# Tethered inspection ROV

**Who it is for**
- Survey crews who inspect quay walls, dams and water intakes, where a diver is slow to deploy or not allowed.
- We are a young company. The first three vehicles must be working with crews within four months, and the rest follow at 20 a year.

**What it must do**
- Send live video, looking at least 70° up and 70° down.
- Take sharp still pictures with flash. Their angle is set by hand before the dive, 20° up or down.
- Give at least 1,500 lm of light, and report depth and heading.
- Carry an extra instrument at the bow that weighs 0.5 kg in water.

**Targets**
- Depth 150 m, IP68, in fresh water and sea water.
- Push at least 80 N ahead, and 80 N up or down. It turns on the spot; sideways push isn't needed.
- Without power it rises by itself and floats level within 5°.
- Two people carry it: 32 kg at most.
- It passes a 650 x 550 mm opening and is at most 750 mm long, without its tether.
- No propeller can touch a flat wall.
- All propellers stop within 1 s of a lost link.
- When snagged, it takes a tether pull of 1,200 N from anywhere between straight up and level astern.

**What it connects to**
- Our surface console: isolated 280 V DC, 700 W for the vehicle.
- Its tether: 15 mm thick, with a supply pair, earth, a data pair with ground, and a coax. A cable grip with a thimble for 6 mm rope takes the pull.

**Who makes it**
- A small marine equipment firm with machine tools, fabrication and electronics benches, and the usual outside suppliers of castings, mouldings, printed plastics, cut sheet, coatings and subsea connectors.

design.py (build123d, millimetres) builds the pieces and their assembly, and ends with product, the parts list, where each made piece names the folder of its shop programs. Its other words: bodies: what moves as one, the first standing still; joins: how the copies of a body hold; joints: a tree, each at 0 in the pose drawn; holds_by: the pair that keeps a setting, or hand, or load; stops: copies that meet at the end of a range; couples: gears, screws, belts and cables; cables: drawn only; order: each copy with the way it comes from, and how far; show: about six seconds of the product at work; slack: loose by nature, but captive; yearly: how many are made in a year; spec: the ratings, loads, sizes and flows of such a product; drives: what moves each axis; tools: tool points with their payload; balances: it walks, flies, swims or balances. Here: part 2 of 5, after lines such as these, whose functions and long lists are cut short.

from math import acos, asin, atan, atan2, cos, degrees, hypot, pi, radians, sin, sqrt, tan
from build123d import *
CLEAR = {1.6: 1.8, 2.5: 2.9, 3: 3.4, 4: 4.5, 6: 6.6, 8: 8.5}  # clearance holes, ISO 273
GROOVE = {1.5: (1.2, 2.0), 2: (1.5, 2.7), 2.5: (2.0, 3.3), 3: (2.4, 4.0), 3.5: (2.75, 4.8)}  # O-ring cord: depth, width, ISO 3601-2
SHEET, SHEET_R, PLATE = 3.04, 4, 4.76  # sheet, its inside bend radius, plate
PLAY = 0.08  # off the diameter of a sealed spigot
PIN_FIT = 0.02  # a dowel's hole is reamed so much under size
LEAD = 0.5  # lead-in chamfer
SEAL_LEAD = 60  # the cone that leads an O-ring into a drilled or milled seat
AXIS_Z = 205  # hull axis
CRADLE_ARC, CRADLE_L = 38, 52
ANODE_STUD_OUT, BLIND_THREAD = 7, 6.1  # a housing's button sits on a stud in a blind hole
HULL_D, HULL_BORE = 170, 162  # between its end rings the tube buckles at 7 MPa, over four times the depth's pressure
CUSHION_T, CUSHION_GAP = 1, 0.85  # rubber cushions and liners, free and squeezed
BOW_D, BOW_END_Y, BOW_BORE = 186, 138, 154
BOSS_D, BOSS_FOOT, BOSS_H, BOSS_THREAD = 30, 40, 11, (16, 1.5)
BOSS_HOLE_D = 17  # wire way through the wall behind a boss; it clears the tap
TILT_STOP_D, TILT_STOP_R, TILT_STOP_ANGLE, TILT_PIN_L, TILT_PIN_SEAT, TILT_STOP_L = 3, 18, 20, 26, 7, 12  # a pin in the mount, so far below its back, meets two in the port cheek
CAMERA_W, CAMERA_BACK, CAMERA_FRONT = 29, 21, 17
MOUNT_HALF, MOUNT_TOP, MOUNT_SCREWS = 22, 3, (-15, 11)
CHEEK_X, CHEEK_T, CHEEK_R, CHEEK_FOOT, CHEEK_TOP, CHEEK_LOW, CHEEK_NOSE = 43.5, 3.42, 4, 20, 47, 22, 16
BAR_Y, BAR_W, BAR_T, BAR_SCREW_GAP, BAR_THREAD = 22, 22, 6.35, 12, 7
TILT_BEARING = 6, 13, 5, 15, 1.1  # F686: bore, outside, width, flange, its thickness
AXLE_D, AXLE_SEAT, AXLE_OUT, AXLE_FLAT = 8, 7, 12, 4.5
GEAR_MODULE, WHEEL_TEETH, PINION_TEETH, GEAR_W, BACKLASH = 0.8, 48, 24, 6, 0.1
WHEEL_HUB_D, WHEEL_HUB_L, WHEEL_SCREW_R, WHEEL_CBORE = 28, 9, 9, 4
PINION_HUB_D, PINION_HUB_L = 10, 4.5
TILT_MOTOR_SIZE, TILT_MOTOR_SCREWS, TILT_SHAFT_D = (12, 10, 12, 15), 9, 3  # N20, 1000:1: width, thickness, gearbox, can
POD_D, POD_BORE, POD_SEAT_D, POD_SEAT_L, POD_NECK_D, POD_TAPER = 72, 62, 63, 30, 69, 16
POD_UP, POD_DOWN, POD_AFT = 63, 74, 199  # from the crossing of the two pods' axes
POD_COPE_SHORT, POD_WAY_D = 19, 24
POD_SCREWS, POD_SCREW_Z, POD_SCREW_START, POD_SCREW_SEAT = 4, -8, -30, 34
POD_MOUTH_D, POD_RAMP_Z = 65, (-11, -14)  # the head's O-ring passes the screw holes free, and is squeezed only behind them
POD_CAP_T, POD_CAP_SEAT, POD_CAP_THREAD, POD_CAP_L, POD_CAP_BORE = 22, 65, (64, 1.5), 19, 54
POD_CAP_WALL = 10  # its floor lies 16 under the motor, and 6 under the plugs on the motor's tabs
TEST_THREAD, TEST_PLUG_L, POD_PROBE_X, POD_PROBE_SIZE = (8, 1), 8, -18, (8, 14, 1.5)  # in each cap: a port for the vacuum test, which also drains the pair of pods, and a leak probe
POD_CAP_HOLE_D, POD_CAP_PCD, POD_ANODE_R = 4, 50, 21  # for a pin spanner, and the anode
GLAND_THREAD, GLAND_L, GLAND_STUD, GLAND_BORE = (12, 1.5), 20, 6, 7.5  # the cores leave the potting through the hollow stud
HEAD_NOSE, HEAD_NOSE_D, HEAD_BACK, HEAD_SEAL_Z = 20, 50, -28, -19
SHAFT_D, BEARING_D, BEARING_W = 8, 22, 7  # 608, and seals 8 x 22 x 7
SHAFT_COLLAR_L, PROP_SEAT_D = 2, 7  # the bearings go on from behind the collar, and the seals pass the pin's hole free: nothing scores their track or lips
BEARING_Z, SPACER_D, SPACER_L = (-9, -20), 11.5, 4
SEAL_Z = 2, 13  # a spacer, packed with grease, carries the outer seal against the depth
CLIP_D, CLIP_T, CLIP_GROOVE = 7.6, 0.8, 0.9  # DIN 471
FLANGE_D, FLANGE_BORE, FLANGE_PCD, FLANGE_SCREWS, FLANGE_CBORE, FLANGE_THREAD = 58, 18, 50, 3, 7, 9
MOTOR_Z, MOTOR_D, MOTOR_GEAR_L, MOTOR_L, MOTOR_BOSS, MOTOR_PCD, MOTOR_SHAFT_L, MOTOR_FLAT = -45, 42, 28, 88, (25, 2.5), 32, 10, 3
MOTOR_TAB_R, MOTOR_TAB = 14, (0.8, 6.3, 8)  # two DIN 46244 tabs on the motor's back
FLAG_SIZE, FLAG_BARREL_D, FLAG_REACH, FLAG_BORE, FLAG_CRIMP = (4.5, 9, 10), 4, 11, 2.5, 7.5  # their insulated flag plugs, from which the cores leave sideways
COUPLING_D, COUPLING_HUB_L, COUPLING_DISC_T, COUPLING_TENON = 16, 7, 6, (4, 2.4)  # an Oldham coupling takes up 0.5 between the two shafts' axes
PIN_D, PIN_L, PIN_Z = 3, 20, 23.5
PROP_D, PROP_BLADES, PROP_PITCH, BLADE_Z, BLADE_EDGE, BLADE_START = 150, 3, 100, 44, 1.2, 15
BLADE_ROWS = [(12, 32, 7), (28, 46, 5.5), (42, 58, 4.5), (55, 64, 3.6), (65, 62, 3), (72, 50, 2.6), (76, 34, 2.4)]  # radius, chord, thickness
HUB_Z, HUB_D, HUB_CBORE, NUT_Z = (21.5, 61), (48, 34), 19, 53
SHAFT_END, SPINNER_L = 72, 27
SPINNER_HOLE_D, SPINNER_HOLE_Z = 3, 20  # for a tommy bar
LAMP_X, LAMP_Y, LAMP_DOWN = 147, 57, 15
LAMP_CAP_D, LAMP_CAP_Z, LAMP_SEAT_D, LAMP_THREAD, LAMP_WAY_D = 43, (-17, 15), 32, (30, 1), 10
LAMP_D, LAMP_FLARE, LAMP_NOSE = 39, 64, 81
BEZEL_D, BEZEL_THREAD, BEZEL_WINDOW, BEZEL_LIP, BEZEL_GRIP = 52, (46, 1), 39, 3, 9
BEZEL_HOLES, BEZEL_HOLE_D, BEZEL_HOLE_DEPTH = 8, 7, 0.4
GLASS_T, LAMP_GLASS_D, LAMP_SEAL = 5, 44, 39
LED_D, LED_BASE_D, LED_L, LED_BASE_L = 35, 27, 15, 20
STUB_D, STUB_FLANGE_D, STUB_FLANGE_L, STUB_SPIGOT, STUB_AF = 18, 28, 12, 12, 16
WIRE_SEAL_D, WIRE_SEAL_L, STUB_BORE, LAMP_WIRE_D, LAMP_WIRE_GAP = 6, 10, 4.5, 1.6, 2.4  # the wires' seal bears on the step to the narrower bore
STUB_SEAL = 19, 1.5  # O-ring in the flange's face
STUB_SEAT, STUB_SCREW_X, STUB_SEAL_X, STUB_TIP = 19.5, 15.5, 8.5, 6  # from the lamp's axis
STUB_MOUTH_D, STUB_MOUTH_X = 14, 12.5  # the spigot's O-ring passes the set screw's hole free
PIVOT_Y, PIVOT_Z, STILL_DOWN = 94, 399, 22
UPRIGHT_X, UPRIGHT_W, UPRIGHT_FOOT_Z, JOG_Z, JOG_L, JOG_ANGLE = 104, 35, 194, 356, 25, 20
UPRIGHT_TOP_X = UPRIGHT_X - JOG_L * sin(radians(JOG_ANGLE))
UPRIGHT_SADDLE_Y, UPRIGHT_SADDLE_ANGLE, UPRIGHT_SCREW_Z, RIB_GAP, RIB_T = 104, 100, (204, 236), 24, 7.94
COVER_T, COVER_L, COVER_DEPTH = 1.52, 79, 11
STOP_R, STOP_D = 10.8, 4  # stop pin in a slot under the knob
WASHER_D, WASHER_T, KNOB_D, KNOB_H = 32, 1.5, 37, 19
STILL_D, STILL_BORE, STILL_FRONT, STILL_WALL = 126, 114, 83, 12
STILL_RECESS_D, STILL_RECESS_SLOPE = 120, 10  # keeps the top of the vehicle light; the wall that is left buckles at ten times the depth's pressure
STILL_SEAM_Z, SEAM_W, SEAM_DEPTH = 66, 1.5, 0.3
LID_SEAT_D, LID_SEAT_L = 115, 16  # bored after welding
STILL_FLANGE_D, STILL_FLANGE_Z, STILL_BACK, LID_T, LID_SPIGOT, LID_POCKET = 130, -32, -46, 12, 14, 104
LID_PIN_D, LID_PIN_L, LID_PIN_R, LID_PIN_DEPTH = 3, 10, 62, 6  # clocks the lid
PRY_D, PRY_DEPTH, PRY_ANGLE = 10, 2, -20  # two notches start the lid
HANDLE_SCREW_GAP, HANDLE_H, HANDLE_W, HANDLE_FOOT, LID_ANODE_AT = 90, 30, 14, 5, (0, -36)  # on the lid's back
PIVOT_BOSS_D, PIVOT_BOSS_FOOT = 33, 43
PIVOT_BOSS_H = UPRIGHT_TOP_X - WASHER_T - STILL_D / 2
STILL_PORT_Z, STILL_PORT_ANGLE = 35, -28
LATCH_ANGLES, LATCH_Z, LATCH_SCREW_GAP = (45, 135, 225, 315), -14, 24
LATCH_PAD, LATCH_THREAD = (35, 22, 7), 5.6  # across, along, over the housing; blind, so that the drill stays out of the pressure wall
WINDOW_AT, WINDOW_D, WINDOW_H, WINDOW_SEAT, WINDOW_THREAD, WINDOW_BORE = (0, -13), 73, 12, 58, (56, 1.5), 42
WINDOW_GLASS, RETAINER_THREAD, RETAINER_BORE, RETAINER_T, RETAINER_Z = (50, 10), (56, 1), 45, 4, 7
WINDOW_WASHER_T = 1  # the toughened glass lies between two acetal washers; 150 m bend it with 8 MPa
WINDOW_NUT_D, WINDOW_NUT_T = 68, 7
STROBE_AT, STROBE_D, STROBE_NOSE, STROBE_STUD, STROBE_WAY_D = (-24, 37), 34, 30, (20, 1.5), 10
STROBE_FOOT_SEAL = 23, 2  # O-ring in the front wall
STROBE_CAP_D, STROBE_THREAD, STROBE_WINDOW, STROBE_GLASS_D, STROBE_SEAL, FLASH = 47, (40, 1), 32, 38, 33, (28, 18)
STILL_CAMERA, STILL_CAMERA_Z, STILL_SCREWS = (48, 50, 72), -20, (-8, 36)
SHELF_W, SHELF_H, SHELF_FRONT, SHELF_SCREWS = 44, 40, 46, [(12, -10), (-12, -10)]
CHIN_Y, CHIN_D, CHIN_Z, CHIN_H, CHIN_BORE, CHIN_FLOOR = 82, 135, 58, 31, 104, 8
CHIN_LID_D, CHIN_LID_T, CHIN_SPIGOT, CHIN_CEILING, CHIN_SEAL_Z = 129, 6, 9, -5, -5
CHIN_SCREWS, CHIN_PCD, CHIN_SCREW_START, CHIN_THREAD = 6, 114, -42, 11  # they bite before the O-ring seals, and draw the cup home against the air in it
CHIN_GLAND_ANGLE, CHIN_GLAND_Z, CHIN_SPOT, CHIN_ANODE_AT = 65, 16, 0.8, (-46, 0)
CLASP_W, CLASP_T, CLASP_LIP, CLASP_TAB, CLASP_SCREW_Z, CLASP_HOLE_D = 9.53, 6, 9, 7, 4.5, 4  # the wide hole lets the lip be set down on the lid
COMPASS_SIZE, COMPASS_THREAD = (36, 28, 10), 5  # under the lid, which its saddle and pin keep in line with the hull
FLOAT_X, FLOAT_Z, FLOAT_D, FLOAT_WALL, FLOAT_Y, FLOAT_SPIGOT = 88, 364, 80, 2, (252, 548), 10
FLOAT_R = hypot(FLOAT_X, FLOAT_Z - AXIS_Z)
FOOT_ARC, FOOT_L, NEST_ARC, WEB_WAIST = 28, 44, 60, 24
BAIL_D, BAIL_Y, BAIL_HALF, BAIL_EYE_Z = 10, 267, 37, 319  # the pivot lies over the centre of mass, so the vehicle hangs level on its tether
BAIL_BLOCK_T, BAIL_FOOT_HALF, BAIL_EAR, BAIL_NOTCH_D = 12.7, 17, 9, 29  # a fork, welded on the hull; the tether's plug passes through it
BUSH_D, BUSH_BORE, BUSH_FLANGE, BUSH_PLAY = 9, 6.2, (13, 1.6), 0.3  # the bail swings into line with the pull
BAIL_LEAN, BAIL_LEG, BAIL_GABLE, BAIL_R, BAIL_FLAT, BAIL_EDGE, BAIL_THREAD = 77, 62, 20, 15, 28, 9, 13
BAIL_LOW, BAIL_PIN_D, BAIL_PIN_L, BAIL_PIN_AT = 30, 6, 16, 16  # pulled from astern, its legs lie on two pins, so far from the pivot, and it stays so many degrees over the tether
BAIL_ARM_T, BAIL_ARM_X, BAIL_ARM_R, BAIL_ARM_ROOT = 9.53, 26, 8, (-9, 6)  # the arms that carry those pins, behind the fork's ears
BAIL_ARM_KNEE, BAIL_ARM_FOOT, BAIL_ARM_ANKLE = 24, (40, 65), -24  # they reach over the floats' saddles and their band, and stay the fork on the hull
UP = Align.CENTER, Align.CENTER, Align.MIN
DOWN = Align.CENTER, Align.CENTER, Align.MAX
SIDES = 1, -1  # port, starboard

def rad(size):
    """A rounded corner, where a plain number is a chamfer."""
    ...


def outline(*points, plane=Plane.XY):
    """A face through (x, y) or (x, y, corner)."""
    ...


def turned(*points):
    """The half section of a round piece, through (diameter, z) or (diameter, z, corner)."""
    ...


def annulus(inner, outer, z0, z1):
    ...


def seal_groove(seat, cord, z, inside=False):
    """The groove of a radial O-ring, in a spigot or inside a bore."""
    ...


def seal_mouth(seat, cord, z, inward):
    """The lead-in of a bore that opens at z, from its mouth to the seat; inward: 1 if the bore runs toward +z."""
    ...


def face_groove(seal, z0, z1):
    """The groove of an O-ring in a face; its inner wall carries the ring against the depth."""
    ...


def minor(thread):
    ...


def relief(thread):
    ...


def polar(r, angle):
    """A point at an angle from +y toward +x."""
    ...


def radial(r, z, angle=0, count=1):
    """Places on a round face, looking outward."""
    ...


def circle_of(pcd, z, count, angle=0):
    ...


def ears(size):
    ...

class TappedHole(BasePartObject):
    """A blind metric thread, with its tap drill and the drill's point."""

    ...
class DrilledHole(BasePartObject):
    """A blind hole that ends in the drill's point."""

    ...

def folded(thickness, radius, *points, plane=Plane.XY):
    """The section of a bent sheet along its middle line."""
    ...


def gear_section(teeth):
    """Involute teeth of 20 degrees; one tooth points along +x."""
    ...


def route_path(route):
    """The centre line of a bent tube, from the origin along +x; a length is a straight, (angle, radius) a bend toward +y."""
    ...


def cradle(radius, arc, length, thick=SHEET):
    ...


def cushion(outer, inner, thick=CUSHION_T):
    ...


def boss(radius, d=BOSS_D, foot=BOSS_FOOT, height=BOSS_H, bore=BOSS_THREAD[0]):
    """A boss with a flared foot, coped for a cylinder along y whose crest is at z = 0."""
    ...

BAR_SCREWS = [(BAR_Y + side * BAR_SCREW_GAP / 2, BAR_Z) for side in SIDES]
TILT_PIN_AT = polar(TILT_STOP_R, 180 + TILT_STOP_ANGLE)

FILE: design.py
def make_yoke_bar():
    with BuildPart() as bar:
        Box(2 * CHEEK_X, BAR_W, BAR_T)
        with Locations(*[Pos(0, y - BAR_Y) * place for y, _ in BAR_SCREWS for place in radial(CHEEK_X, 0, count=2)]):
            TappedHole(3, BAR_THREAD)
    return bar.part


MOUNT_Z = -CAMERA_BACK - 1, CAMERA_FRONT + 1
MOUNT_Y = -CAMERA_W / 2, CAMERA_W / 2 + MOUNT_TOP
MOUNT_SLOT = CAMERA_W + 0.2


def make_camera_mount():
    """z is the line of sight, y is up."""
    with BuildPart() as mount:
        with Locations((0, MOUNT_Y[0], MOUNT_Z[0])):
            Box(2 * MOUNT_HALF, MOUNT_Y[1] - MOUNT_Y[0], MOUNT_Z[1] - MOUNT_Z[0], align=(Align.CENTER, Align.MIN, Align.MIN))
        Box(MOUNT_SLOT, CAMERA_W, 3 * CAMERA_BACK, mode=Mode.SUBTRACT)
        with Locations(Rot(0, 90, 0)):
            Hole(TILT_BEARING[0] / 2)
        with Locations(*[Pos(-MOUNT_HALF, 0, side * WHEEL_SCREW_R) * Rot(0, 90, 0) for side in SIDES]):
            Hole(3 / 2, MOUNT_HALF / 2)
        with Locations(Pos(MOUNT_HALF, *TILT_PIN_AT) * Rot(0, 90, 0)):
            Hole((TILT_STOP_D - PIN_FIT) / 2, MOUNT_HALF / 2)
        with Locations(*[Pos(0, MOUNT_Y[1], z) * Rot(90, 0, 0) for z in MOUNT_SCREWS]):
            Hole(CLEAR[3] / 2, 2 * MOUNT_TOP)
    return mount.part


AXLE_L = CHEEK_X - TILT_BEARING[4] - MOUNT_HALF - 0.2  # room for the sawn length of the yoke bar


def make_stub_axle():
    """Pressed into the mount at -z; the flat at its end turns the potentiometer."""
    d = TILT_BEARING[0]
    with BuildPart() as axle:
        revolve(turned((0, -AXLE_SEAT), (d + 0.03, -AXLE_SEAT, LEAD), (d + 0.03, 0), (AXLE_D, 0), (AXLE_D, AXLE_L), (d, AXLE_L), (d, AXLE_L + AXLE_OUT, LEAD), (0, AXLE_L + AXLE_OUT)), Axis.Z)
        with Locations((0, AXLE_FLAT - d / 2, AXLE_L + TILT_BEARING[2] + 0.5)):
            Box(d, d, AXLE_OUT, align=(Align.CENTER, Align.MIN, Align.MIN), mode=Mode.SUBTRACT)
    return axle.part


def make_tilt_wheel():
    with BuildPart() as wheel:
        extrude(gear_section(WHEEL_TEETH), GEAR_W, dir=(0, 0, 1))
        Cylinder(WHEEL_HUB_D / 2, WHEEL_HUB_L, align=DOWN)
        Hole(AXLE_D / 2 + 0.05)
        with Locations(*circle_of(2 * WHEEL_SCREW_R, GEAR_W, 2)):
            CounterBoreHole(CLEAR[3] / 2, 3, WHEEL_CBORE)
    return wheel.part


def make_tilt_pinion():
    with BuildPart() as pinion:
        extrude(gear_section(PINION_TEETH), GEAR_W, dir=(0, 0, 1))
        Cylinder(PINION_HUB_D / 2, PINION_HUB_L, align=DOWN)
        Hole(TILT_SHAFT_D / 2)
        with Locations(*radial(PINION_HUB_D / 2, -PINION_HUB_L / 2, 90)):
            Hole(2.5 / 2, PINION_HUB_D / 2)
    return pinion.part


# ---------------------------------------------------------------- thrusters; z points to the propeller
POD_MOUTH = [(POD_D, -POD_TAPER), (POD_NECK_D, 0), (POD_MOUTH_D, 0, LEAD), (POD_MOUTH_D, POD_RAMP_Z[0]), (POD_SEAT_D, POD_RAMP_Z[1]), (POD_SEAT_D, -POD_SEAT_L), (POD_BORE, -POD_SEAT_L)]
POD_L = POD_UP + POD_DOWN


def make_vertical_pod():
    end = -POD_L
    with BuildPart() as pod:
        revolve(turned((POD_D, end, LEAD), *POD_MOUTH, (POD_BORE, end + POD_CAP_L + 6), (minor(POD_CAP_THREAD), end + POD_CAP_L + 4), (minor(POD_CAP_THREAD), end + POD_CAP_L + 1),
                       (POD_CAP_THREAD[0], end + POD_CAP_L + 1), (POD_CAP_THREAD[0], end + 9), (POD_CAP_SEAT, end + 9), *reversed(seal_mouth(POD_CAP_SEAT, 2.5, end, 1))), Axis.Z)
        with Locations(*radial(POD_D / 2, POD_SCREW_Z, POD_SCREW_START, POD_SCREWS)):
            CounterBoreHole(CLEAR[3] / 2, 3, POD_D / 2 - POD_SCREW_SEAT, 8)
        with Locations(*radial(POD_D / 2, -POD_UP, 90)):
            Hole(POD_WAY_D / 2, 12)  # the stern motor's lead passes here
    return pod.part


def make_stern_pod():
    end = POD_COPE_SHORT - POD_AFT
    with BuildPart() as pod:
        revolve(turned((POD_D, end), *POD_MOUTH, (POD_BORE, end)), Axis.Z)
        with Locations((0, 0, -POD_AFT)):
            Cylinder(POD_D / 2 + 0.1, 2 * POD_D, rotation=(90, 0, 0), mode=Mode.SUBTRACT)
        with Locations(*radial(POD_D / 2, POD_SCREW_Z, 45, POD_SCREWS)):
            CounterBoreHole(CLEAR[3] / 2, 3, POD_D / 2 - POD_SCREW_SEAT, 8)
    return pod.part


POD_CAP_FLOOR, POD_CAP_SEAL_Z = POD_CAP_WALL - POD_CAP_T, 5
POD_CAP_HOLES = [place * Rot(180, 0, 0) for place in circle_of(POD_CAP_PCD, -POD_CAP_T, 2)]
POD_ANODE, POD_TEST_PORT = [Pos(0, side * POD_ANODE_R, -POD_CAP_T) * Rot(180, 0, 0) for side in SIDES]


def make_pod_cap():
    seat, thread = POD_CAP_SEAT - PLAY, POD_CAP_THREAD
    with BuildPart() as cap:
        revolve(turned((GLAND_THREAD[0], -POD_CAP_T), (POD_D, -POD_CAP_T, rad(4)), (POD_D, 0, 1), (seat, 0), (seat, 8.5), (relief(thread), 8.5), (relief(thread), 11.5), (thread[0], 11.5),
                       (thread[0], POD_CAP_L, 1), (POD_CAP_BORE, POD_CAP_L, LEAD), (POD_CAP_BORE, POD_CAP_FLOOR, rad(1)), (GLAND_THREAD[0], POD_CAP_FLOOR)), Axis.Z)
        revolve(seal_groove(POD_CAP_SEAT, 2.5, POD_CAP_SEAL_Z), Axis.Z, mode=Mode.SUBTRACT)
        with Locations(*POD_CAP_HOLES):
            DrilledHole(POD_CAP_HOLE_D, POD_CAP_HOLE_D)
        with Locations(POD_ANODE):
            TappedHole(4, BLIND_THREAD)
        with Locations(POD_TEST_PORT):
            Hole(TEST_THREAD[0] / 2, POD_CAP_WALL + 1)
    return cap.part


def make_pod_head():
    seat, land, top = POD_SEAT_D - PLAY, POD_MOUTH_D - 2 * PLAY, BEARING_Z[0] + BEARING_W
    with BuildPart() as head:
        revolve(turned((BEARING_D, HEAD_BACK, LEAD), (seat, HEAD_BACK, 1), (seat, POD_RAMP_Z[0] - 1.5), (land, POD_RAMP_Z[0]), (land, 0), (POD_NECK_D, 0), (POD_NECK_D - 2, 8, rad(15)),
                       (HEAD_NOSE_D, HEAD_NOSE), (BEARING_D, HEAD_NOSE, LEAD), (BEARING_D, SEAL_Z[0]), (FLANGE_BORE, SEAL_Z[0]), (FLANGE_BORE, top), (BEARING_D, top)), Axis.Z)
        revolve(seal_groove(POD_SEAT_D, 2.5, HEAD_SEAL_Z), Axis.Z, mode=Mode.SUBTRACT)
        with Locations(*radial(POD_MOUTH_D / 2, POD_SCREW_Z, 0, POD_SCREWS)):
            TappedHole(3, 8)
        with Locations(*[place * Rot(180, 0, 0) for place in circle_of(FLANGE_PCD, HEAD_BACK, FLANGE_SCREWS, 30)]):
            TappedHole(3, FLANGE_THREAD)
    return head.part


def make_motor_flange():  # its nose holds the rear bearing's outer ring
    nose, pilot = BEARING_D - 0.05, MOTOR_BOSS[0] + 0.1
    with BuildPart() as flange:
        revolve(turned((pilot, MOTOR_Z, LEAD), (FLANGE_D, MOTOR_Z, LEAD), (FLANGE_D, HEAD_BACK, LEAD), (nose, HEAD_BACK), (nose, BEARING_Z[1], LEAD), (FLANGE_BORE, BEARING_Z[1]),
                       (FLANGE_BORE, MOTOR_Z + 3), (pilot, MOTOR_Z + 3)), Axis.Z)
        with Locations(*circle_of(MOTOR_PCD, HEAD_BACK, 4, 45)):
            CounterBoreHole(CLEAR[4] / 2, 4, FLANGE_CBORE)
        with Locations(*circle_of(FLANGE_PCD, HEAD_BACK, FLANGE_SCREWS, 30)):
            Hole(CLEAR[3] / 2)
    return flange.part


SHAFT_COLLAR_Z = BEARING_Z[0] + BEARING_W, BEARING_Z[0] + BEARING_W + SHAFT_COLLAR_L
DISC_Z = MOTOR_Z + MOTOR_SHAFT_L
SHAFT_START = DISC_Z + COUPLING_DISC_T


def make_propeller_shaft():
    with BuildPart() as shaft:
        revolve(turned((0, SHAFT_START), (SHAFT_D, SHAFT_START, LEAD), (SHAFT_D, SHAFT_COLLAR_Z[0]), (SPACER_D, SHAFT_COLLAR_Z[0]), (SPACER_D, SHAFT_COLLAR_Z[1]), (SHAFT_D, SHAFT_COLLAR_Z[1]), (SHAFT_D, HEAD_NOSE - 0.5),
                       (PROP_SEAT_D, HUB_Z[0] - 0.2), (PROP_SEAT_D, NUT_Z - 2), (6, NUT_Z - 0.5), (6, SHAFT_END, 0.8), (0, SHAFT_END)), Axis.Z)
        revolve(annulus(CLIP_D, SHAFT_D + 1, BEARING_Z[1] - CLIP_GROOVE, BEARING_Z[1]), Axis.Z, mode=Mode.SUBTRACT)
        with Locations(*radial(0, PIN_Z)):
            Hole(PIN_D / 2)
        with Locations((MOTOR_FLAT, 0, SHAFT_START)):
            Box(SHAFT_D, SHAFT_D, COUPLING_HUB_L - 1, align=(Align.MIN, Align.CENTER, Align.MIN), mode=Mode.SUBTRACT)  # the coupling's set screw bears here
    return shaft.part


def make_inner_spacer():
    with BuildPart() as spacer:
        revolve(annulus(SHAFT_D + 0.1, SPACER_D, 0, SPACER_L), Axis.Z)
    return spacer.part


def make_outer_spacer():
    with BuildPart() as spacer:
        revolve(annulus(FLANGE_BORE, BEARING_D - 0.1, 0, SPACER_L), Axis.Z)
    return spacer.part


def blade_section(chord, thick):
    """A lens, which works alike ahead and astern."""
    with BuildSketch() as lens:
        with BuildLine():
            back = ThreePointArc((-chord / 2, BLADE_EDGE / 2), (0, thick / 2), (chord / 2, BLADE_EDGE / 2))
            face = ThreePointArc((chord / 2, -BLADE_EDGE / 2), (0, -thick / 2), (-chord / 2, -BLADE_EDGE / 2))
            Line(back @ 1, face @ 0)
            Line(face @ 1, back @ 0)
        make_face()
    return lens.sketch


def propeller(hand):
    """Three broad blades of constant pitch; a slot in the hub takes the drive pin."""
    back, front = HUB_Z
    with BuildPart(mode=Mode.PRIVATE) as blade:
        for r, chord, thick in BLADE_ROWS:
            with BuildSketch(Plane.YZ.offset(r)):
                with Locations((0, BLADE_Z)):
                    add(blade_section(chord, thick), rotation=hand * degrees(atan(PROP_PITCH / (2 * pi * r))))
        loft()
        Cylinder(PROP_D / 2, 2 * front, rotation=(0, 0, 180), align=UP, mode=Mode.INTERSECT)
    with BuildPart() as prop:
        revolve(turned((0, back), (HUB_D[0], back), (HUB_D[0] - 2, BLADE_Z, rad(60)), (HUB_D[1], front), (0, front)), Axis.Z)
        with PolarLocations(0, PROP_BLADES, -hand * BLADE_START):
            add(blade.part)
        with Locations((0, 0, front)):
            CounterBoreHole(PROP_SEAT_D / 2 + 0.15, HUB_CBORE / 2, front - NUT_Z)
        with Locations((0, 0, PIN_Z + PIN_D / 2)):
            Box(PIN_L + 1, PIN_D + 0.3, 2 * PIN_D, align=DOWN, mode=Mode.SUBTRACT)
    return prop.part


def make_right_propeller():
    return propeller(1)


def make_left_propeller():
    return propeller(-1)


SPINNER_RECESS, SPINNER_THREAD = (14, 1.5), 11.5


def make_spinner():
    with BuildPart() as spinner:
        revolve(turned((0, 0), (HUB_D[1], 0), (16, SPINNER_L, rad(9)), (0, SPINNER_L)), Axis.Z)
        Hole(SPINNER_RECESS[0] / 2, SPINNER_RECESS[1])
        with Locations(Pos(0, 0, SPINNER_RECESS[1]) * Rot(180, 0, 0)):
            TappedHole(6, SPINNER_THREAD)
        with Locations(*radial(0, SPINNER_HOLE_Z, 90)):
            Hole(SPINNER_HOLE_D / 2)
    return spinner.part


# ---------------------------------------------------------------- lamps; z is the beam
STUB_FROM = BOW_D / 2 + BOSS_H  # the boss's face
STUB_L = LAMP_X - STUB_FROM


def make_lamp_stub():
    """z runs outboard from the boss's face; the lead passes inside."""
    spigot, land, thread = STUB_SPIGOT - 0.04, STUB_MOUTH_D - PLAY, BOSS_THREAD
    seat, neck, tip = STUB_L - STUB_SEAT, STUB_L - STUB_SCREW_X, STUB_L - STUB_TIP
    with BuildPart() as stub:
        revolve(turned((STUB_BORE, -BOSS_H + 1), (thread[0], -BOSS_H + 1, 1), (thread[0], -3), (relief(thread), -3), (relief(thread), 0), (STUB_FLANGE_D, 0), (STUB_FLANGE_D, STUB_FLANGE_L, 1),
                       (STUB_D, STUB_FLANGE_L), (STUB_D, seat), (land, seat), (land, neck), (spigot, neck), (spigot, tip, LEAD),
                       (WIRE_SEAL_D, tip), (WIRE_SEAL_D, tip - WIRE_SEAL_L), (STUB_BORE, tip - WIRE_SEAL_L)), Axis.Z)
        revolve(annulus(STUB_SPIGOT - 2, STUB_D, neck - 2.2, neck + 2.2), Axis.Z, mode=Mode.SUBTRACT)  # the set screw bears here
        revolve(face_groove(STUB_SEAL, 0, GROOVE[STUB_SEAL[1]][0]), Axis.Z, mode=Mode.SUBTRACT)
        revolve(seal_groove(STUB_SPIGOT, 1.5, STUB_L - STUB_SEAL_X), Axis.Z, mode=Mode.SUBTRACT)
        with Locations(*radial(STUB_AF / 2, seat - 4, 90, 2)):
            Box(8, STUB_D, 3, align=UP, mode=Mode.SUBTRACT)  # spanner flats
    return stub.part


LAMP_SPIGOT_END, LAMP_SEAL_Z = LAMP_CAP_Z[1] + 16, LAMP_CAP_Z[1] + 4


def make_lamp_cap():
    """The stub enters from +x."""
    back, front = LAMP_CAP_Z
    with BuildPart() as cap:
        revolve(turned((0, back), (LAMP_CAP_D, back, rad(2.5)), (LAMP_CAP_D, front, 1), (LAMP_SEAT_D - PLAY, front), (LAMP_SEAT_D - PLAY, front + 7), (relief(LAMP_THREAD), front + 7),
                       (relief(LAMP_THREAD), front + 9), (LAMP_THREAD[0], front + 9), (LAMP_THREAD[0], LAMP_SPIGOT_END, 0.8), (LAMP_WAY_D, LAMP_SPIGOT_END), (LAMP_WAY_D, 0), (0, -3)), Axis.Z)
        revolve(seal_groove(LAMP_SEAT_D, 2, LAMP_SEAL_Z), Axis.Z, mode=Mode.SUBTRACT)
        with Locations(*radial(LAMP_CAP_D / 2, 0)):
            CounterBoreHole(STUB_SPIGOT / 2, STUB_D / 2 + 0.25, LAMP_CAP_D / 2 - STUB_SEAT, LAMP_CAP_D / 2 + 2)
        with Locations(*radial(STUB_MOUTH_X, 0)):
            CounterSinkHole(STUB_SPIGOT / 2, STUB_MOUTH_D / 2, STUB_MOUTH_X, SEAL_LEAD)
        with Locations((STUB_SCREW_X, 0, back)):
            Hole(4 / 2, -back)
    return cap.part


def glass_nose(thread, seal, nose):
    """The threaded end of a barrel, with the rebate of the O-ring under its glass."""
    step = nose - GROOVE[2][0]
    return [(thread[0], step, 0.6), (seal, step), (seal, nose)]


def make_lamp_body():
    back = LAMP_CAP_Z[1]
    with BuildPart() as body:
        revolve(turned(*reversed(seal_mouth(LAMP_SEAT_D, 2, back, 1)), (LAMP_D, back, LEAD), (LAMP_D, LAMP_FLARE), (BEZEL_THREAD[0], LAMP_FLARE + 6), *glass_nose(BEZEL_THREAD, LAMP_SEAL, LAMP_NOSE),
                       (LED_D + 0.2, LAMP_NOSE), (LED_D + 0.2, LAMP_NOSE - LED_L), (LED_BASE_D + 0.1, LAMP_NOSE - LED_L), (LED_BASE_D + 0.1, LAMP_SPIGOT_END + 4),
                       (minor(LAMP_THREAD), LAMP_SPIGOT_END + 4), (minor(LAMP_THREAD), LAMP_SPIGOT_END + 1), (LAMP_THREAD[0], LAMP_SPIGOT_END + 1), (LAMP_THREAD[0], back + 8), (LAMP_SEAT_D, back + 8)), Axis.Z)
    return body.part


def bezel(d, thread, window):
    """A knurled ring that draws a glass, which lies on z = 0, onto its seat."""
    ledge, front = GLASS_T + CUSHION_GAP, GLASS_T + BEZEL_LIP
    with BuildPart() as ring:
        revolve(turned((thread[0], -BEZEL_GRIP), (d, -BEZEL_GRIP, 1), (d, front, 1.5), (window, front, 1), (window, ledge), (minor(thread), ledge), (minor(thread), 0), (thread[0], 0)), Axis.Z)
    return ring.part


def make_lamp_cushion():
    return cushion(LAMP_GLASS_D, BEZEL_WINDOW)


def make_lamp_bezel():
    with BuildPart() as ring:
        add(bezel(BEZEL_D, BEZEL_THREAD, BEZEL_WINDOW))
        with Locations(*radial(BEZEL_D / 2, 0, 0, BEZEL_HOLES)):
            DrilledHole(BEZEL_HOLE_D, BEZEL_HOLE_DEPTH)
    return ring.part


# ---------------------------------------------------------------- still camera; z is the line of sight, y is up
UPRIGHT_SADDLE_ENDS = [polar(BOW_D / 2 + SHEET, 180 - UPRIGHT_SADDLE_ANGLE + side * (CRADLE_ARC / 2 - 1)) for side in SIDES]

def make_upright_rib():
    """x is outboard and y is up, from the hull's axis."""
    low, high = UPRIGHT_SADDLE_ENDS
    with BuildPart() as rib:
        with BuildSketch():
            with Locations((BOW_D / 3, low[1])):
                Rectangle(UPRIGHT_X - BOW_D / 3, high[1] - low[1], align=(Align.MIN, Align.MIN))
            Circle(BOW_D / 2 + SHEET, mode=Mode.SUBTRACT)
        extrude(amount=RIB_T / 2, both=True)
        with Locations(*[Pos(UPRIGHT_X, z - AXIS_Z) * Rot(0, 90, 0) for z in UPRIGHT_SCREW_Z]):
            Hole(4 / 2, 22)
    return rib.part


UPRIGHT_SCREWS = [(side * RIB_GAP / 2, z) for side in SIDES for z in UPRIGHT_SCREW_Z]
UPRIGHT_LINE = [(UPRIGHT_X + PLATE / 2, UPRIGHT_FOOT_Z), (UPRIGHT_X + PLATE / 2, JOG_Z), (UPRIGHT_TOP_X + PLATE / 2, JOG_Z + JOG_L * cos(radians(JOG_ANGLE))), (UPRIGHT_TOP_X + PLATE / 2, PIVOT_Z + UPRIGHT_W / 2)]
UPRIGHT_BEND_R = 6.35


def make_upright():
    with BuildPart() as upright:
        extrude(folded(PLATE, UPRIGHT_BEND_R, *UPRIGHT_LINE, plane=Plane.XZ), UPRIGHT_W / 2, both=True)
        with BuildSketch(Plane.YZ):
            with Locations((0, PIVOT_Z)):
                Circle(UPRIGHT_W / 2)
                Rectangle(UPRIGHT_W, PIVOT_Z, align=(Align.CENTER, Align.MAX))
                Circle(CLEAR[8] / 2, mode=Mode.SUBTRACT)
            with BuildLine():
                swing = CenterArc((0, PIVOT_Z), STOP_R, -89 - STILL_DOWN, 2 * STILL_DOWN - 2)
            SlotArc(swing, STOP_D + 0.4, mode=Mode.SUBTRACT)
            with Locations(*UPRIGHT_SCREWS):
                Circle(CLEAR[4] / 2, mode=Mode.SUBTRACT)
        extrude(amount=2 * UPRIGHT_X, mode=Mode.INTERSECT)
    return upright.part


COVER_HALF = UPRIGHT_W / 2 + COVER_T * 1.5
COVER_LINE = [(COVER_T - COVER_DEPTH, -COVER_HALF), (COVER_T / 2, -COVER_HALF), (COVER_T / 2, COVER_HALF), (COVER_T - COVER_DEPTH, COVER_HALF)]


def make_upright_cover():
    """Its inner face is x = 0."""
    with BuildPart() as cover:
        extrude(folded(COVER_T, COVER_T, *COVER_LINE), COVER_L, dir=(0, 0, 1))
        with Locations(*[Pos(0, y, z - UPRIGHT_FOOT_Z) * Rot(0, 90, 0) for y, z in UPRIGHT_SCREWS]):
            Hole(CLEAR[4] / 2, 2 * COVER_T)
    return cover.part


def make_friction_washer():
    with BuildPart() as washer:
        with BuildSketch():
            Circle(WASHER_D / 2)
            Circle(CLEAR[8] / 2, mode=Mode.SUBTRACT)
            with Locations((STOP_R, 0)):
                Circle(STOP_D / 2 + 0.2, mode=Mode.SUBTRACT)
        extrude(amount=WASHER_T)
    return washer.part


STILL_FLOOR = STILL_FRONT - STILL_WALL


def make_still_housing():
    with BuildPart() as housing:
        revolve(turned((0, STILL_FRONT), (STILL_D, STILL_FRONT, rad(3)), (STILL_D, STILL_FLANGE_Z + 5), (STILL_FLANGE_D, STILL_FLANGE_Z), (STILL_FLANGE_D, STILL_BACK, LEAD), *seal_mouth(LID_SEAT_D, 2.5, STILL_BACK, 1),
                       (LID_SEAT_D, STILL_BACK + LID_SEAT_L), (STILL_BORE, STILL_BACK + LID_SEAT_L + 1), (STILL_BORE, STILL_FLOOR, rad(1)), (0, STILL_FLOOR)), Axis.Z)
        aft, fore = STILL_FLANGE_Z + 5, STILL_FLOOR - 2
        revolve(turned((STILL_BORE - 1, aft), (STILL_BORE, aft), (STILL_RECESS_D, aft + STILL_RECESS_SLOPE), (STILL_RECESS_D, fore - STILL_RECESS_SLOPE), (STILL_BORE, fore), (STILL_BORE - 1, fore)),
                Axis.Z, mode=Mode.SUBTRACT)
        revolve(annulus(STILL_D - 2 * SEAM_DEPTH, STILL_D + 1, STILL_SEAM_Z - SEAM_W, STILL_SEAM_Z), Axis.Z, mode=Mode.SUBTRACT)
        with Locations((*WINDOW_AT, STILL_FRONT)):
            CounterSinkHole(WINDOW_SEAT / 2, WINDOW_SEAT / 2 + 1, STILL_WALL + 1, SEAL_LEAD)
        with Locations((*STROBE_AT, STILL_FRONT)):
            Hole(STROBE_STUD[0] / 2, STILL_WALL + 1)
        groove = Pos(*STROBE_AT) * face_groove(STROBE_FOOT_SEAL, STILL_FRONT - GROOVE[STROBE_FOOT_SEAL[1]][0], STILL_FRONT)
        revolve(groove, Axis((*STROBE_AT, 0), (0, 0, 1)), mode=Mode.SUBTRACT)
        with Locations(*radial(STILL_D / 2, STILL_PORT_Z, STILL_PORT_ANGLE)):
            Hole(BOSS_HOLE_D / 2, 10)
        with Locations(Pos(0, LID_PIN_R, STILL_BACK) * Rot(180, 0, 0)):
            DrilledHole(LID_PIN_D - PIN_FIT, LID_PIN_DEPTH)
    return housing.part


def make_housing_boss():
    return boss(STILL_D / 2)


PIVOT_THREAD, STOP_DEPTH = 16, 11


def make_pivot_boss():
    with BuildPart() as body:
        add(boss(STILL_D / 2, PIVOT_BOSS_D, PIVOT_BOSS_FOOT, PIVOT_BOSS_H, 0))
        with Locations((0, 0, PIVOT_BOSS_H)):
            TappedHole(8, PIVOT_THREAD)
        with Locations((STOP_R, 0, PIVOT_BOSS_H)):
            DrilledHole(STOP_D - PIN_FIT, STOP_DEPTH)
    return body.part


def make_latch_pad():
    """Coped for the housing along y, whose crest is at z = 0."""
    across, along, height = LATCH_PAD
    with BuildPart() as pad:
        with BuildSketch(Plane.XY.offset(height)):
            Rectangle(across, along)
        extrude(amount=-2 * height)
        with Locations((0, 0, -STILL_D / 2)):
            Cylinder(STILL_D / 2, 2 * along, rotation=(90, 0, 0), mode=Mode.SUBTRACT)
        with Locations(*[(side * LATCH_SCREW_GAP / 2, 0, height) for side in SIDES]):
            TappedHole(4, LATCH_THREAD)
    return pad.part


LID_FLOOR = -2
PRY_NOTCHES = circle_of(STILL_FLANGE_D, 0, 2, PRY_ANGLE)
LID_STUDS = [Pos(*at, -LID_T) * Rot(180, 0, 0) for at in (LID_ANODE_AT, *[(side * HANDLE_SCREW_GAP / 2, 0) for side in SIDES])]  # anode, handle


def make_housing_lid():
    with BuildPart() as lid:
        revolve(turned((0, -LID_T), (STILL_FLANGE_D, -LID_T, rad(3)), (STILL_FLANGE_D, 0, LEAD), (LID_SEAT_D - PLAY, 0), (LID_SEAT_D - PLAY, LID_SPIGOT, 1), (LID_POCKET, LID_SPIGOT, LEAD),
                       (LID_POCKET, LID_FLOOR, rad(1)), (0, LID_FLOOR)), Axis.Z)
        revolve(seal_groove(LID_SEAT_D, 2.5, LID_SPIGOT / 2), Axis.Z, mode=Mode.SUBTRACT)
        with Locations(*[(*at, LID_FLOOR) for at in SHELF_SCREWS]):
            TappedHole(3, 6)
        with Locations((0, LID_PIN_R)):
            Hole(LID_PIN_D / 2 + 0.1, LID_PIN_DEPTH)
        with Locations(*PRY_NOTCHES):
            Hole(PRY_D / 2, PRY_DEPTH)
        with Locations(*LID_STUDS):
            TappedHole(4, BLIND_THREAD)
    return lid.part


SHELF_Y, SHELF_BACK = WINDOW_AT[1] - STILL_CAMERA[1] / 2, STILL_BACK + LID_FLOOR
SHELF_LINE = [(SHELF_Y - SHEET / 2, SHELF_FRONT), (SHELF_Y - SHEET / 2, SHELF_BACK + SHEET / 2), (SHELF_Y + SHELF_H, SHELF_BACK + SHEET / 2)]


def make_camera_shelf():
    y, z = SHELF_LINE[1]
    with BuildPart() as shelf:
        extrude(folded(SHEET, SHEET_R, *SHELF_LINE, plane=Plane.YZ), SHELF_W / 2, both=True)
        with Locations(*[(*at, z) for at in SHELF_SCREWS]):
            Hole(CLEAR[3] / 2, SHEET)
        with Locations(*[Pos(0, y, at) * Rot(90, 0, 0) for at in STILL_SCREWS]):
            Hole(CLEAR[3] / 2, SHEET)
    return shelf.part


WINDOW_END, WINDOW_SEAL_Z = -STILL_WALL - WINDOW_NUT_T - 1, -5
GLASS_Z, GLASS_SEAL_Z = RETAINER_Z - WINDOW_WASHER_T - WINDOW_GLASS[1], 3
PIN_HOLE_D, PIN_HOLE_DEPTH = 2.5, 2.5  # for a pin spanner


def make_window_sleeve():
    """Its flange lies on z = 0."""
    seat, glass, ledge = WINDOW_SEAT - PLAY, WINDOW_GLASS[0], GLASS_Z - WINDOW_WASHER_T
    with BuildPart() as sleeve:
        revolve(turned((WINDOW_BORE, WINDOW_END), (WINDOW_THREAD[0], WINDOW_END, 1), (WINDOW_THREAD[0], -STILL_WALL), (relief(WINDOW_THREAD), -STILL_WALL),
                       (relief(WINDOW_THREAD), 3 - STILL_WALL), (seat, 3 - STILL_WALL, 1.2), (seat, 0), (WINDOW_D, 0), (WINDOW_D, WINDOW_H, 2),
                       (RETAINER_THREAD[0], WINDOW_H), (RETAINER_THREAD[0], RETAINER_Z + 1), (RETAINER_THREAD[0] + 0.4, RETAINER_Z + 1), (RETAINER_THREAD[0] + 0.4, RETAINER_Z - 0.5),
                       (glass + 0.2, RETAINER_Z - 0.5, 0.3), (glass + 0.2, ledge), (WINDOW_BORE, ledge)), Axis.Z)
        revolve(seal_groove(WINDOW_SEAT, 2, WINDOW_SEAL_Z), Axis.Z, mode=Mode.SUBTRACT)
        revolve(seal_groove(glass, 2, GLASS_SEAL_Z, inside=True), Axis.Z, mode=Mode.SUBTRACT)
    return sleeve.part


def make_window_washer():
    return cushion(WINDOW_GLASS[0] - 0.2, WINDOW_BORE, WINDOW_WASHER_T)


def ring_nut(outer, inner, thick):
    with BuildPart() as ring:
        revolve(turned((inner, 0), (outer, 0, LEAD), (outer, thick, LEAD), (inner, thick)), Axis.Z)
        with Locations(*circle_of((outer + inner) / 2, thick, 2)):
            DrilledHole(PIN_HOLE_D, PIN_HOLE_DEPTH)
    return ring.part


def make_window_retainer():
    return ring_nut(RETAINER_THREAD[0], RETAINER_BORE, RETAINER_T)


def make_window_nut():
    return ring_nut(WINDOW_NUT_D, WINDOW_THREAD[0], WINDOW_NUT_T)


def make_strobe_body():
    stud, way = STROBE_STUD, STROBE_WAY_D
    with BuildPart() as body:
        revolve(turned((way, 1 - STILL_WALL), (stud[0], 1 - STILL_WALL, 1), (stud[0], -3), (relief(stud), -3), (relief(stud), 0), (STROBE_D, 0), (STROBE_D, STROBE_NOSE - 13),
                       (STROBE_THREAD[0], STROBE_NOSE - 10), *glass_nose(STROBE_THREAD, STROBE_SEAL, STROBE_NOSE), (FLASH[0] + 0.2, STROBE_NOSE),
                       (FLASH[0] + 0.2, STROBE_NOSE - FLASH[1]), (way, STROBE_NOSE - FLASH[1])), Axis.Z)
    return body.part


def make_strobe_cushion():
    return cushion(STROBE_GLASS_D, STROBE_WINDOW)


def make_strobe_cap():
    return bezel(STROBE_CAP_D, STROBE_THREAD, STROBE_WINDOW)


# ---------------------------------------------------------------- chin housing, floats, bail
CHIN_TOP = CHIN_Z + CHIN_H + CHIN_LID_T
CHIN_WALL = (CHIN_D - CHIN_BORE) / 2
CHIN_LID_HOLES, CHIN_CUP_THREADS = [circle_of(CHIN_PCD, z, CHIN_SCREWS, CHIN_SCREW_START) for z in (CHIN_LID_T, CHIN_H)]
COMPASS_THREADS = [Pos(*at, CHIN_CEILING) * Rot(180, 0, 0) for at in ears(COMPASS_SIZE)]


def make_chin_rib():
    """+y is down, from the hull's axis."""
    with BuildPart() as rib:
        with BuildSketch():
            with Locations((0, AXIS_Z - CHIN_TOP)):
                Rectangle(2 * polar(BOW_D / 2, CRADLE_ARC / 2 - 2)[0], BOW_D / 4, align=(Align.CENTER, Align.MAX))
            Circle(BOW_D / 2 + SHEET, mode=Mode.SUBTRACT)
        extrude(amount=PLATE / 2, both=True)
    return rib.part


def make_chin_lid():
    with BuildPart() as lid:
        revolve(turned((0, CHIN_LID_T), (CHIN_LID_D, CHIN_LID_T, 1), (CHIN_LID_D, 0), (CHIN_BORE - PLAY, 0), (CHIN_BORE - PLAY, -CHIN_SPIGOT, 1), (CHIN_BORE - 12, -CHIN_SPIGOT),
                       (CHIN_BORE - 12, CHIN_CEILING, rad(1)), (0, CHIN_CEILING)), Axis.Z)
        revolve(seal_groove(CHIN_BORE, 2.5, CHIN_SEAL_Z), Axis.Z, mode=Mode.SUBTRACT)
        with Locations((*CHIN_ANODE_AT, CHIN_LID_T)):
            TappedHole(4, BLIND_THREAD)
        with Locations(*CHIN_LID_HOLES):
            Hole(CLEAR[3] / 2)
        with Locations(*COMPASS_THREADS):
            TappedHole(3, COMPASS_THREAD)
    return lid.part


def make_chin_cup():
    with BuildPart() as cup:
        revolve(turned((0, 0), (CHIN_D, 0, 1), (CHIN_D, CHIN_H, LEAD), *seal_mouth(CHIN_BORE, 2.5, CHIN_H, -1), (CHIN_BORE, CHIN_FLOOR, rad(1)), (0, CHIN_FLOOR)), Axis.Z)
        with Locations(*radial(CHIN_D / 2, CLASP_SCREW_Z, 90, 2)):
            TappedHole(3, 7)
        with Locations(*radial(CHIN_D / 2, CHIN_GLAND_Z, CHIN_GLAND_ANGLE)):
            CounterBoreHole(GLAND_THREAD[0] / 2, 10, CHIN_SPOT, CHIN_WALL + 2)
        with Locations(*CHIN_CUP_THREADS):
            TappedHole(3, CHIN_THREAD)
    return cup.part


CLASP_H = CHIN_H + CHIN_LID_T


def make_chin_clasp():
    """x is outward from the cup's side, y is up from its bottom."""
    with BuildPart() as clasp:
        extrude(outline((0, -1), (CLASP_T, -1, rad(3)), (CLASP_T, CLASP_H - 1, rad(2)), (CLASP_T + CLASP_TAB, CLASP_H), (CLASP_T + CLASP_TAB, CLASP_H + 4, rad(2)),
                        (-CLASP_LIP, CLASP_H + 4, rad(2)), (-CLASP_LIP, CLASP_H), (0, CLASP_H, rad(2))), CLASP_W / 2, both=True)
        with Locations(Pos(0, CLASP_SCREW_Z) * Rot(0, 90, 0)):
            Hole(CLASP_HOLE_D / 2)
    return clasp.part


def make_float_tube():
    with BuildPart() as tube:
        revolve(annulus(FLOAT_D - 2 * FLOAT_WALL, FLOAT_D, 0, FLOAT_Y[1] - FLOAT_Y[0]), Axis.Z)
    return tube.part


FLOAT_END_BORE = FLOAT_D - 4 * FLOAT_WALL
FLOAT_END_FLOOR = FLOAT_END_BORE / 2 - 2.3


def make_float_end():
    spigot = FLOAT_D - 2 * FLOAT_WALL - 0.2
    with BuildPart() as end:
        with BuildSketch(Plane.XZ):
            Circle(FLOAT_D / 2)
            Circle(FLOAT_END_BORE / 2, mode=Mode.SUBTRACT)
            Rectangle(FLOAT_D, FLOAT_D, align=(Align.MIN, Align.MIN), mode=Mode.INTERSECT)
        revolve(axis=Axis.Z)
        revolve(annulus(0, FLOAT_D / 3, FLOAT_END_FLOOR, FLOAT_END_BORE / 2 + 1), Axis.Z)  # flat for the drill
        revolve(turned((FLOAT_END_BORE, 0), (spigot, 0), (spigot, -FLOAT_SPIGOT, LEAD), (FLOAT_END_BORE, -FLOAT_SPIGOT)), Axis.Z)
    return end.part


def make_float_foot():
    return cradle(HULL_D / 2, FOOT_ARC, FOOT_L)


def make_float_nest():
    return cradle(FLOAT_D / 2, NEST_ARC, FOOT_L)


def make_float_web():
    foot, nest = polar(HULL_D / 2, FOOT_ARC / 2 - 1), polar(FLOAT_D / 2, NEST_ARC / 2 - 2)
    half = [(foot[0], foot[1]), (foot[0], foot[1] + 9), (WEB_WAIST / 2, (foot[1] + FLOAT_R - nest[1]) / 2, rad(20)), (nest[0], FLOAT_R - nest[1] - 9), (nest[0], FLOAT_R - nest[1])]
    with BuildPart() as web:
        with BuildSketch():
            add(outline(*half, *[(-x, *rest) for x, *rest in reversed(half)]))
            Circle(HULL_D / 2 + SHEET, mode=Mode.SUBTRACT)
            with Locations((0, FLOAT_R)):
                Circle(FLOAT_D / 2 + SHEET, mode=Mode.SUBTRACT)
        extrude(amount=PLATE / 2, both=True)
    return web.part


def make_bail_block():
    eye, root = BAIL_EYE_Z - AXIS_Z, HULL_D / 2
    half = [(BAIL_FOOT_HALF, root - 5), (BAIL_FOOT_HALF, root + 5, rad(6)), (BAIL_HALF, eye - BAIL_EAR - 1), (BAIL_HALF, eye + BAIL_EAR, rad(2))]
    with BuildPart() as block:
        with BuildSketch():
            add(outline(*half, *[(-x, *rest) for x, *rest in reversed(half)]))
            Circle(root, mode=Mode.SUBTRACT)
            with Locations((0, eye)):
                Circle(BAIL_NOTCH_D / 2, mode=Mode.SUBTRACT)
                Rectangle(BAIL_NOTCH_D, BAIL_NOTCH_D, align=(Align.CENTER, Align.MIN), mode=Mode.SUBTRACT)
        extrude(amount=BAIL_BLOCK_T / 2, both=True)
        with Locations(*[Pos(0, eye) * place for place in radial(BAIL_HALF, 0, count=2)]):
            TappedHole(6, BAIL_THREAD)
    return block.part


BAIL_FLAT_T, BAIL_FLAT_W = 0.4 * BAIL_D, 1.96 * BAIL_D
BUSH_L = BAIL_FLAT_T + 2 * BUSH_PLAY
BAIL_SPAN = 2 * BAIL_HALF + BUSH_L
BAIL_SHOULDER, BAIL_APEX = BAIL_R * tan(radians(45 - BAIL_GABLE / 2)), BAIL_R * tan(radians(BAIL_GABLE))
BAIL_ROOF = BAIL_SPAN / 2 / cos(radians(BAIL_GABLE)) - BAIL_SHOULDER - BAIL_APEX
BAIL_ROUTE = [BAIL_EDGE + BAIL_LEG - BAIL_SHOULDER, (90 - BAIL_GABLE, BAIL_R), BAIL_ROOF, (2 * BAIL_GABLE, BAIL_R), BAIL_ROOF, (90 - BAIL_GABLE, BAIL_R), BAIL_EDGE + BAIL_LEG - BAIL_SHOULDER]
BAIL_TOP = BAIL_LEG + BAIL_SPAN / 2 * tan(radians(BAIL_GABLE)) - BAIL_R * (1 / cos(radians(BAIL_GABLE)) - 1)


BAIL_PIN = (Rot(0, 0, BAIL_LOW) * Pos(BAIL_PIN_AT, -(BAIL_FLAT_W + BAIL_PIN_D) / 2)).position
BAIL_ARM_HULLS = [(AXIS_Z - BAIL_EYE_Z, side * (BAIL_ARM_X + BAIL_ARM_T / 2)) for side in SIDES]  # the hull's axis, from either arm
BAIL_ARM_SOLE = AXIS_Z - BAIL_EYE_Z + sqrt((HULL_D / 2)**2 - (BAIL_ARM_X + BAIL_ARM_T)**2)


def bail_arm_outline():
    """x is aft and y is up, from the bail's pivot."""
    (under, over), (heel, toe), corner = BAIL_ARM_ROOT, BAIL_ARM_FOOT, rad(BAIL_ARM_R)
    return outline((BAIL_BLOCK_T / 2, over), (BAIL_BLOCK_T / 2, under), (heel, BAIL_ARM_ANKLE, corner), (heel, BAIL_ARM_SOLE),
                   (toe, BAIL_ARM_SOLE), (toe, BAIL_ARM_ANKLE, corner), (BAIL_ARM_KNEE, over, corner))


def make_bail_arm():
    with BuildPart() as arm:
        extrude(bail_arm_outline(), BAIL_ARM_T / 2, both=True)
        with BuildSketch(Plane.YZ):  # the sole fits the hull on either side; its outboard half is the weld's groove
            with Locations(*BAIL_ARM_HULLS):
                Circle(HULL_D / 2)
        extrude(amount=BAIL_ARM_FOOT[1], mode=Mode.SUBTRACT)
        with Locations(BAIL_PIN):
            Hole((BAIL_PIN_D - PIN_FIT) / 2)
    return arm.part


def make_bail_bush():
    flange, thick = BUSH_FLANGE
    with BuildPart() as bush:
        revolve(turned((BUSH_BORE, 0), (BUSH_D, 0), (BUSH_D, BUSH_L), (flange, BUSH_L), (flange, BUSH_L + thick), (BUSH_BORE, BUSH_L + thick)), Axis.Z)
    return bush.part


def make_tether_bail():
    """Both ends are hammered flat for the bushes."""
    blend = BAIL_FLAT + 1.2 * BAIL_D
    with BuildPart() as bail:
        with BuildSketch(Plane.YZ):
            Circle(BAIL_D / 2)
        sweep(path=route_path(BAIL_ROUTE))
        Box(2 * blend, 3 * BAIL_SPAN, 2 * BAIL_D, mode=Mode.SUBTRACT)
        for y in (0, BAIL_SPAN):
            with BuildSketch(Plane.YZ.offset(BAIL_FLAT)) as flat:
                with Locations((y, 0)):
                    RectangleRounded(BAIL_FLAT_T, BAIL_FLAT_W, 0.45 * BAIL_FLAT_T)
            with BuildSketch(Plane.YZ.offset(blend)):
                with Locations((y, 0)):
                    Circle(BAIL_D / 2)
            loft()
            extrude(flat.sketch, -BAIL_FLAT)
        with Locations(Pos(BAIL_EDGE, 0, 0) * Rot(90, 0, 0)):
            Hole((BUSH_D + BUSH_PLAY) / 2)
    return bail.part


# ---------------------------------------------------------------- bought parts
def cap_screw(size, length):  # ISO 4762
    head, key = {1.6: (3, 1.5), 3: (5.5, 2.5), 4: (7, 3), 6: (10, 5)}[size]
    with BuildPart() as screw:
        revolve(turned((0, -length), (size, -length, 0.12 * size), (size, 0), (head, 0), (head, size, 0.1 * size), (0, size)), Axis.Z)
        with BuildSketch(Plane.XY.offset(size)):
            RegularPolygon(key / 2, 6, major_radius=False)
        extrude(amount=-0.55 * size, mode=Mode.SUBTRACT)
    return screw.part


def button_screw(size, length):  # ISO 7380
    head, key, high = {3: (5.7, 2, 1.65), 4: (7.6, 2.5, 2.2), 6: (10.5, 4, 3.3)}[size]
    with BuildPart() as screw:
        revolve(turned((0, -length), (size, -length, 0.12 * size), (size, 0), (head, 0), (head, 0.15 * high), (0.8 * head, 0.75 * high, rad(high / 2)), (1.2 * key, high), (0, high)), Axis.Z)
        with BuildSketch(Plane.XY.offset(high)):
            RegularPolygon(key / 2, 6, major_radius=False)
        extrude(amount=-0.7 * high, mode=Mode.SUBTRACT)
    return screw.part


def set_screw(size, length):  # ISO 4026
    with BuildPart() as screw:
        revolve(turned((0, -length), (size, -length, 0.12 * size), (size, 0), (0, 0)), Axis.Z)
        with BuildSketch():
            RegularPolygon(size / 4, 6, major_radius=False)
        extrude(amount=-0.4 * length, mode=Mode.SUBTRACT)
    return screw.part


def nut(size, across, high, collar=0):  # ISO 4032, or with a collar ISO 7040
    with BuildPart() as body:
        with BuildSketch():
            RegularPolygon(across / 2, 6, major_radius=False)
        extrude(amount=high)
        if collar:
            Cylinder(0.46 * across, high + collar, align=UP)
        Hole(size / 2)
    return body.part


def plain_ring(inner, outer, thick):
    with BuildPart() as ring:
        revolve(annulus(inner, outer, 0, thick), Axis.Z)
    return ring.part


def dowel(d, length):  # ISO 2338
    with BuildPart() as pin:
        revolve(turned((0, 0), (d, 0, 0.1 * d), (d, length, 0.1 * d), (0, length)), Axis.Z)
    return pin.part


def disc(d, thick):
    with BuildPart() as pane:
        revolve(turned((0, 0), (d, 0, 0.3), (d, thick, 0.3), (0, thick)), Axis.Z)
    return pane.part


def o_ring(bore, cord):
    with BuildPart() as ring:
        Torus((bore + cord) / 2, cord / 2)
    return ring.part


def piston_ring(seat, cord):
    """An O-ring as it lies stretched on the root of its groove in a spigot."""
    return o_ring(seat - 2 * GROOVE[cord][0], cord)


def make_tilt_bearing_outer():
    bore, outside, width, flange, thick = TILT_BEARING
    with BuildPart() as ring:
        revolve(turned((bore + 2.4, 0), (flange, 0), (flange, thick), (outside, thick), (outside, width), (bore + 2.4, width)), Axis.Z)
    return ring.part


def make_circlip():  # DIN 471
    with BuildPart() as clip:
        with BuildSketch():
            with Locations((0, 0.3)):
                Circle(CLIP_D / 2 + 1.2)
            with Locations((0, -2.3)):
                Rectangle(6.6, 4.2, align=(Align.CENTER, Align.MAX))
            Circle(CLIP_D / 2, mode=Mode.SUBTRACT)
            Rectangle(1.8, CLIP_D, align=(Align.CENTER, Align.MAX), mode=Mode.SUBTRACT)
            with Locations((2.1, -5.3), (-2.1, -5.3)):
                Circle(0.6, mode=Mode.SUBTRACT)
        extrude(amount=CLIP_T)
    return clip.part


def make_shaft_seal():
    """Its open side faces the pressure at +z."""
    with BuildPart() as seal:
        revolve(turned((11, 0), (BEARING_D, 0, 0.5), (BEARING_D, BEARING_W, 0.5), (18, BEARING_W), (18, 2), (12.5, 2), (13, 6.5), (11, 6.5), (SHAFT_D, 5), (11, 2)), Axis.Z)
    return seal.part


MOTOR_TABS = [Rot(0, 0, turn) * Pos(MOTOR_TAB_R, 0, -MOTOR_L) for turn in (0, 180)]
FLAG_AXIS = FLAG_BARREL_D / 2 + 0.5 - FLAG_SIZE[2]


def make_thruster_motor():
    with BuildPart() as motor:
        revolve(turned((0, -MOTOR_L), (MOTOR_D - 0.4, -MOTOR_L, 1.5), (MOTOR_D - 0.4, -MOTOR_GEAR_L), (MOTOR_D, -MOTOR_GEAR_L), (MOTOR_D, 0, LEAD), (MOTOR_BOSS[0], 0),
                       (MOTOR_BOSS[0], MOTOR_BOSS[1], 0.3), (0, MOTOR_BOSS[1])), Axis.Z)
        with Locations(*circle_of(MOTOR_PCD, 0, 4, 45)):
            Hole(4 / 2, 8)
        Hole(SHAFT_D / 2 + 0.03, 12)
        with Locations(*MOTOR_TABS):
            Box(*MOTOR_TAB, align=DOWN)
    return motor.part


def make_flag_plug():
    """It hangs from z = 0; its core leaves toward +y."""
    with BuildPart() as flag:
        Box(*FLAG_SIZE, align=DOWN)
        with Locations(Pos(0, 0, FLAG_AXIS) * Rot(-90, 0, 0)):
            Cylinder(FLAG_BARREL_D / 2, FLAG_REACH, align=UP)
        with Locations(Pos(0, FLAG_REACH, FLAG_AXIS) * Rot(-90, 0, 0)):
            Hole(FLAG_BORE / 2, FLAG_CRIMP)
        Box(*MOTOR_TAB[:2], MOTOR_TAB[2] + 0.5, align=DOWN, mode=Mode.SUBTRACT)
    return flag.part


def make_pod_probe():
    with BuildPart() as probe:
        Box(*POD_PROBE_SIZE, align=UP)
    return probe.part


def make_motor_shaft():
    with BuildPart() as shaft:
        revolve(turned((0, -11.9), (SHAFT_D, -11.9), (SHAFT_D, MOTOR_SHAFT_L, 0.4), (0, MOTOR_SHAFT_L)), Axis.Z)
        with Locations((0, MOTOR_FLAT, MOTOR_BOSS[1] + 0.7)):
            Box(SHAFT_D, SHAFT_D, MOTOR_SHAFT_L, align=(Align.CENTER, Align.MIN, Align.MIN), mode=Mode.SUBTRACT)
    return shaft.part


COUPLING_SCREW = radial(MOTOR_FLAT + 4, -COUPLING_HUB_L / 2, 90)[0]


def make_coupling_hub():
    """Its tenon stands on z = 0, along x."""
    with BuildPart() as hub:
        Cylinder(COUPLING_D / 2, COUPLING_TENON[1], align=UP)
        Box(COUPLING_D, COUPLING_TENON[0], COUPLING_TENON[1], align=UP, mode=Mode.INTERSECT)
        Cylinder(COUPLING_D / 2, COUPLING_HUB_L, align=DOWN)
        Hole(SHAFT_D / 2 + 0.01)
        with Locations(COUPLING_SCREW):
            Hole(3 / 2, COUPLING_D / 4)
    return hub.part


def make_coupling_disc():
    wide, deep = COUPLING_TENON
    with BuildPart() as middle:
        revolve(annulus(0, COUPLING_D, 0.05, COUPLING_DISC_T - 0.05), Axis.Z)
        with Locations(Pos(), Pos(0, 0, COUPLING_DISC_T) * Rot(0, 0, 90)):
            Box(2 * COUPLING_D, wide + 0.02, 2 * deep + 0.1, mode=Mode.SUBTRACT)
    return middle.part
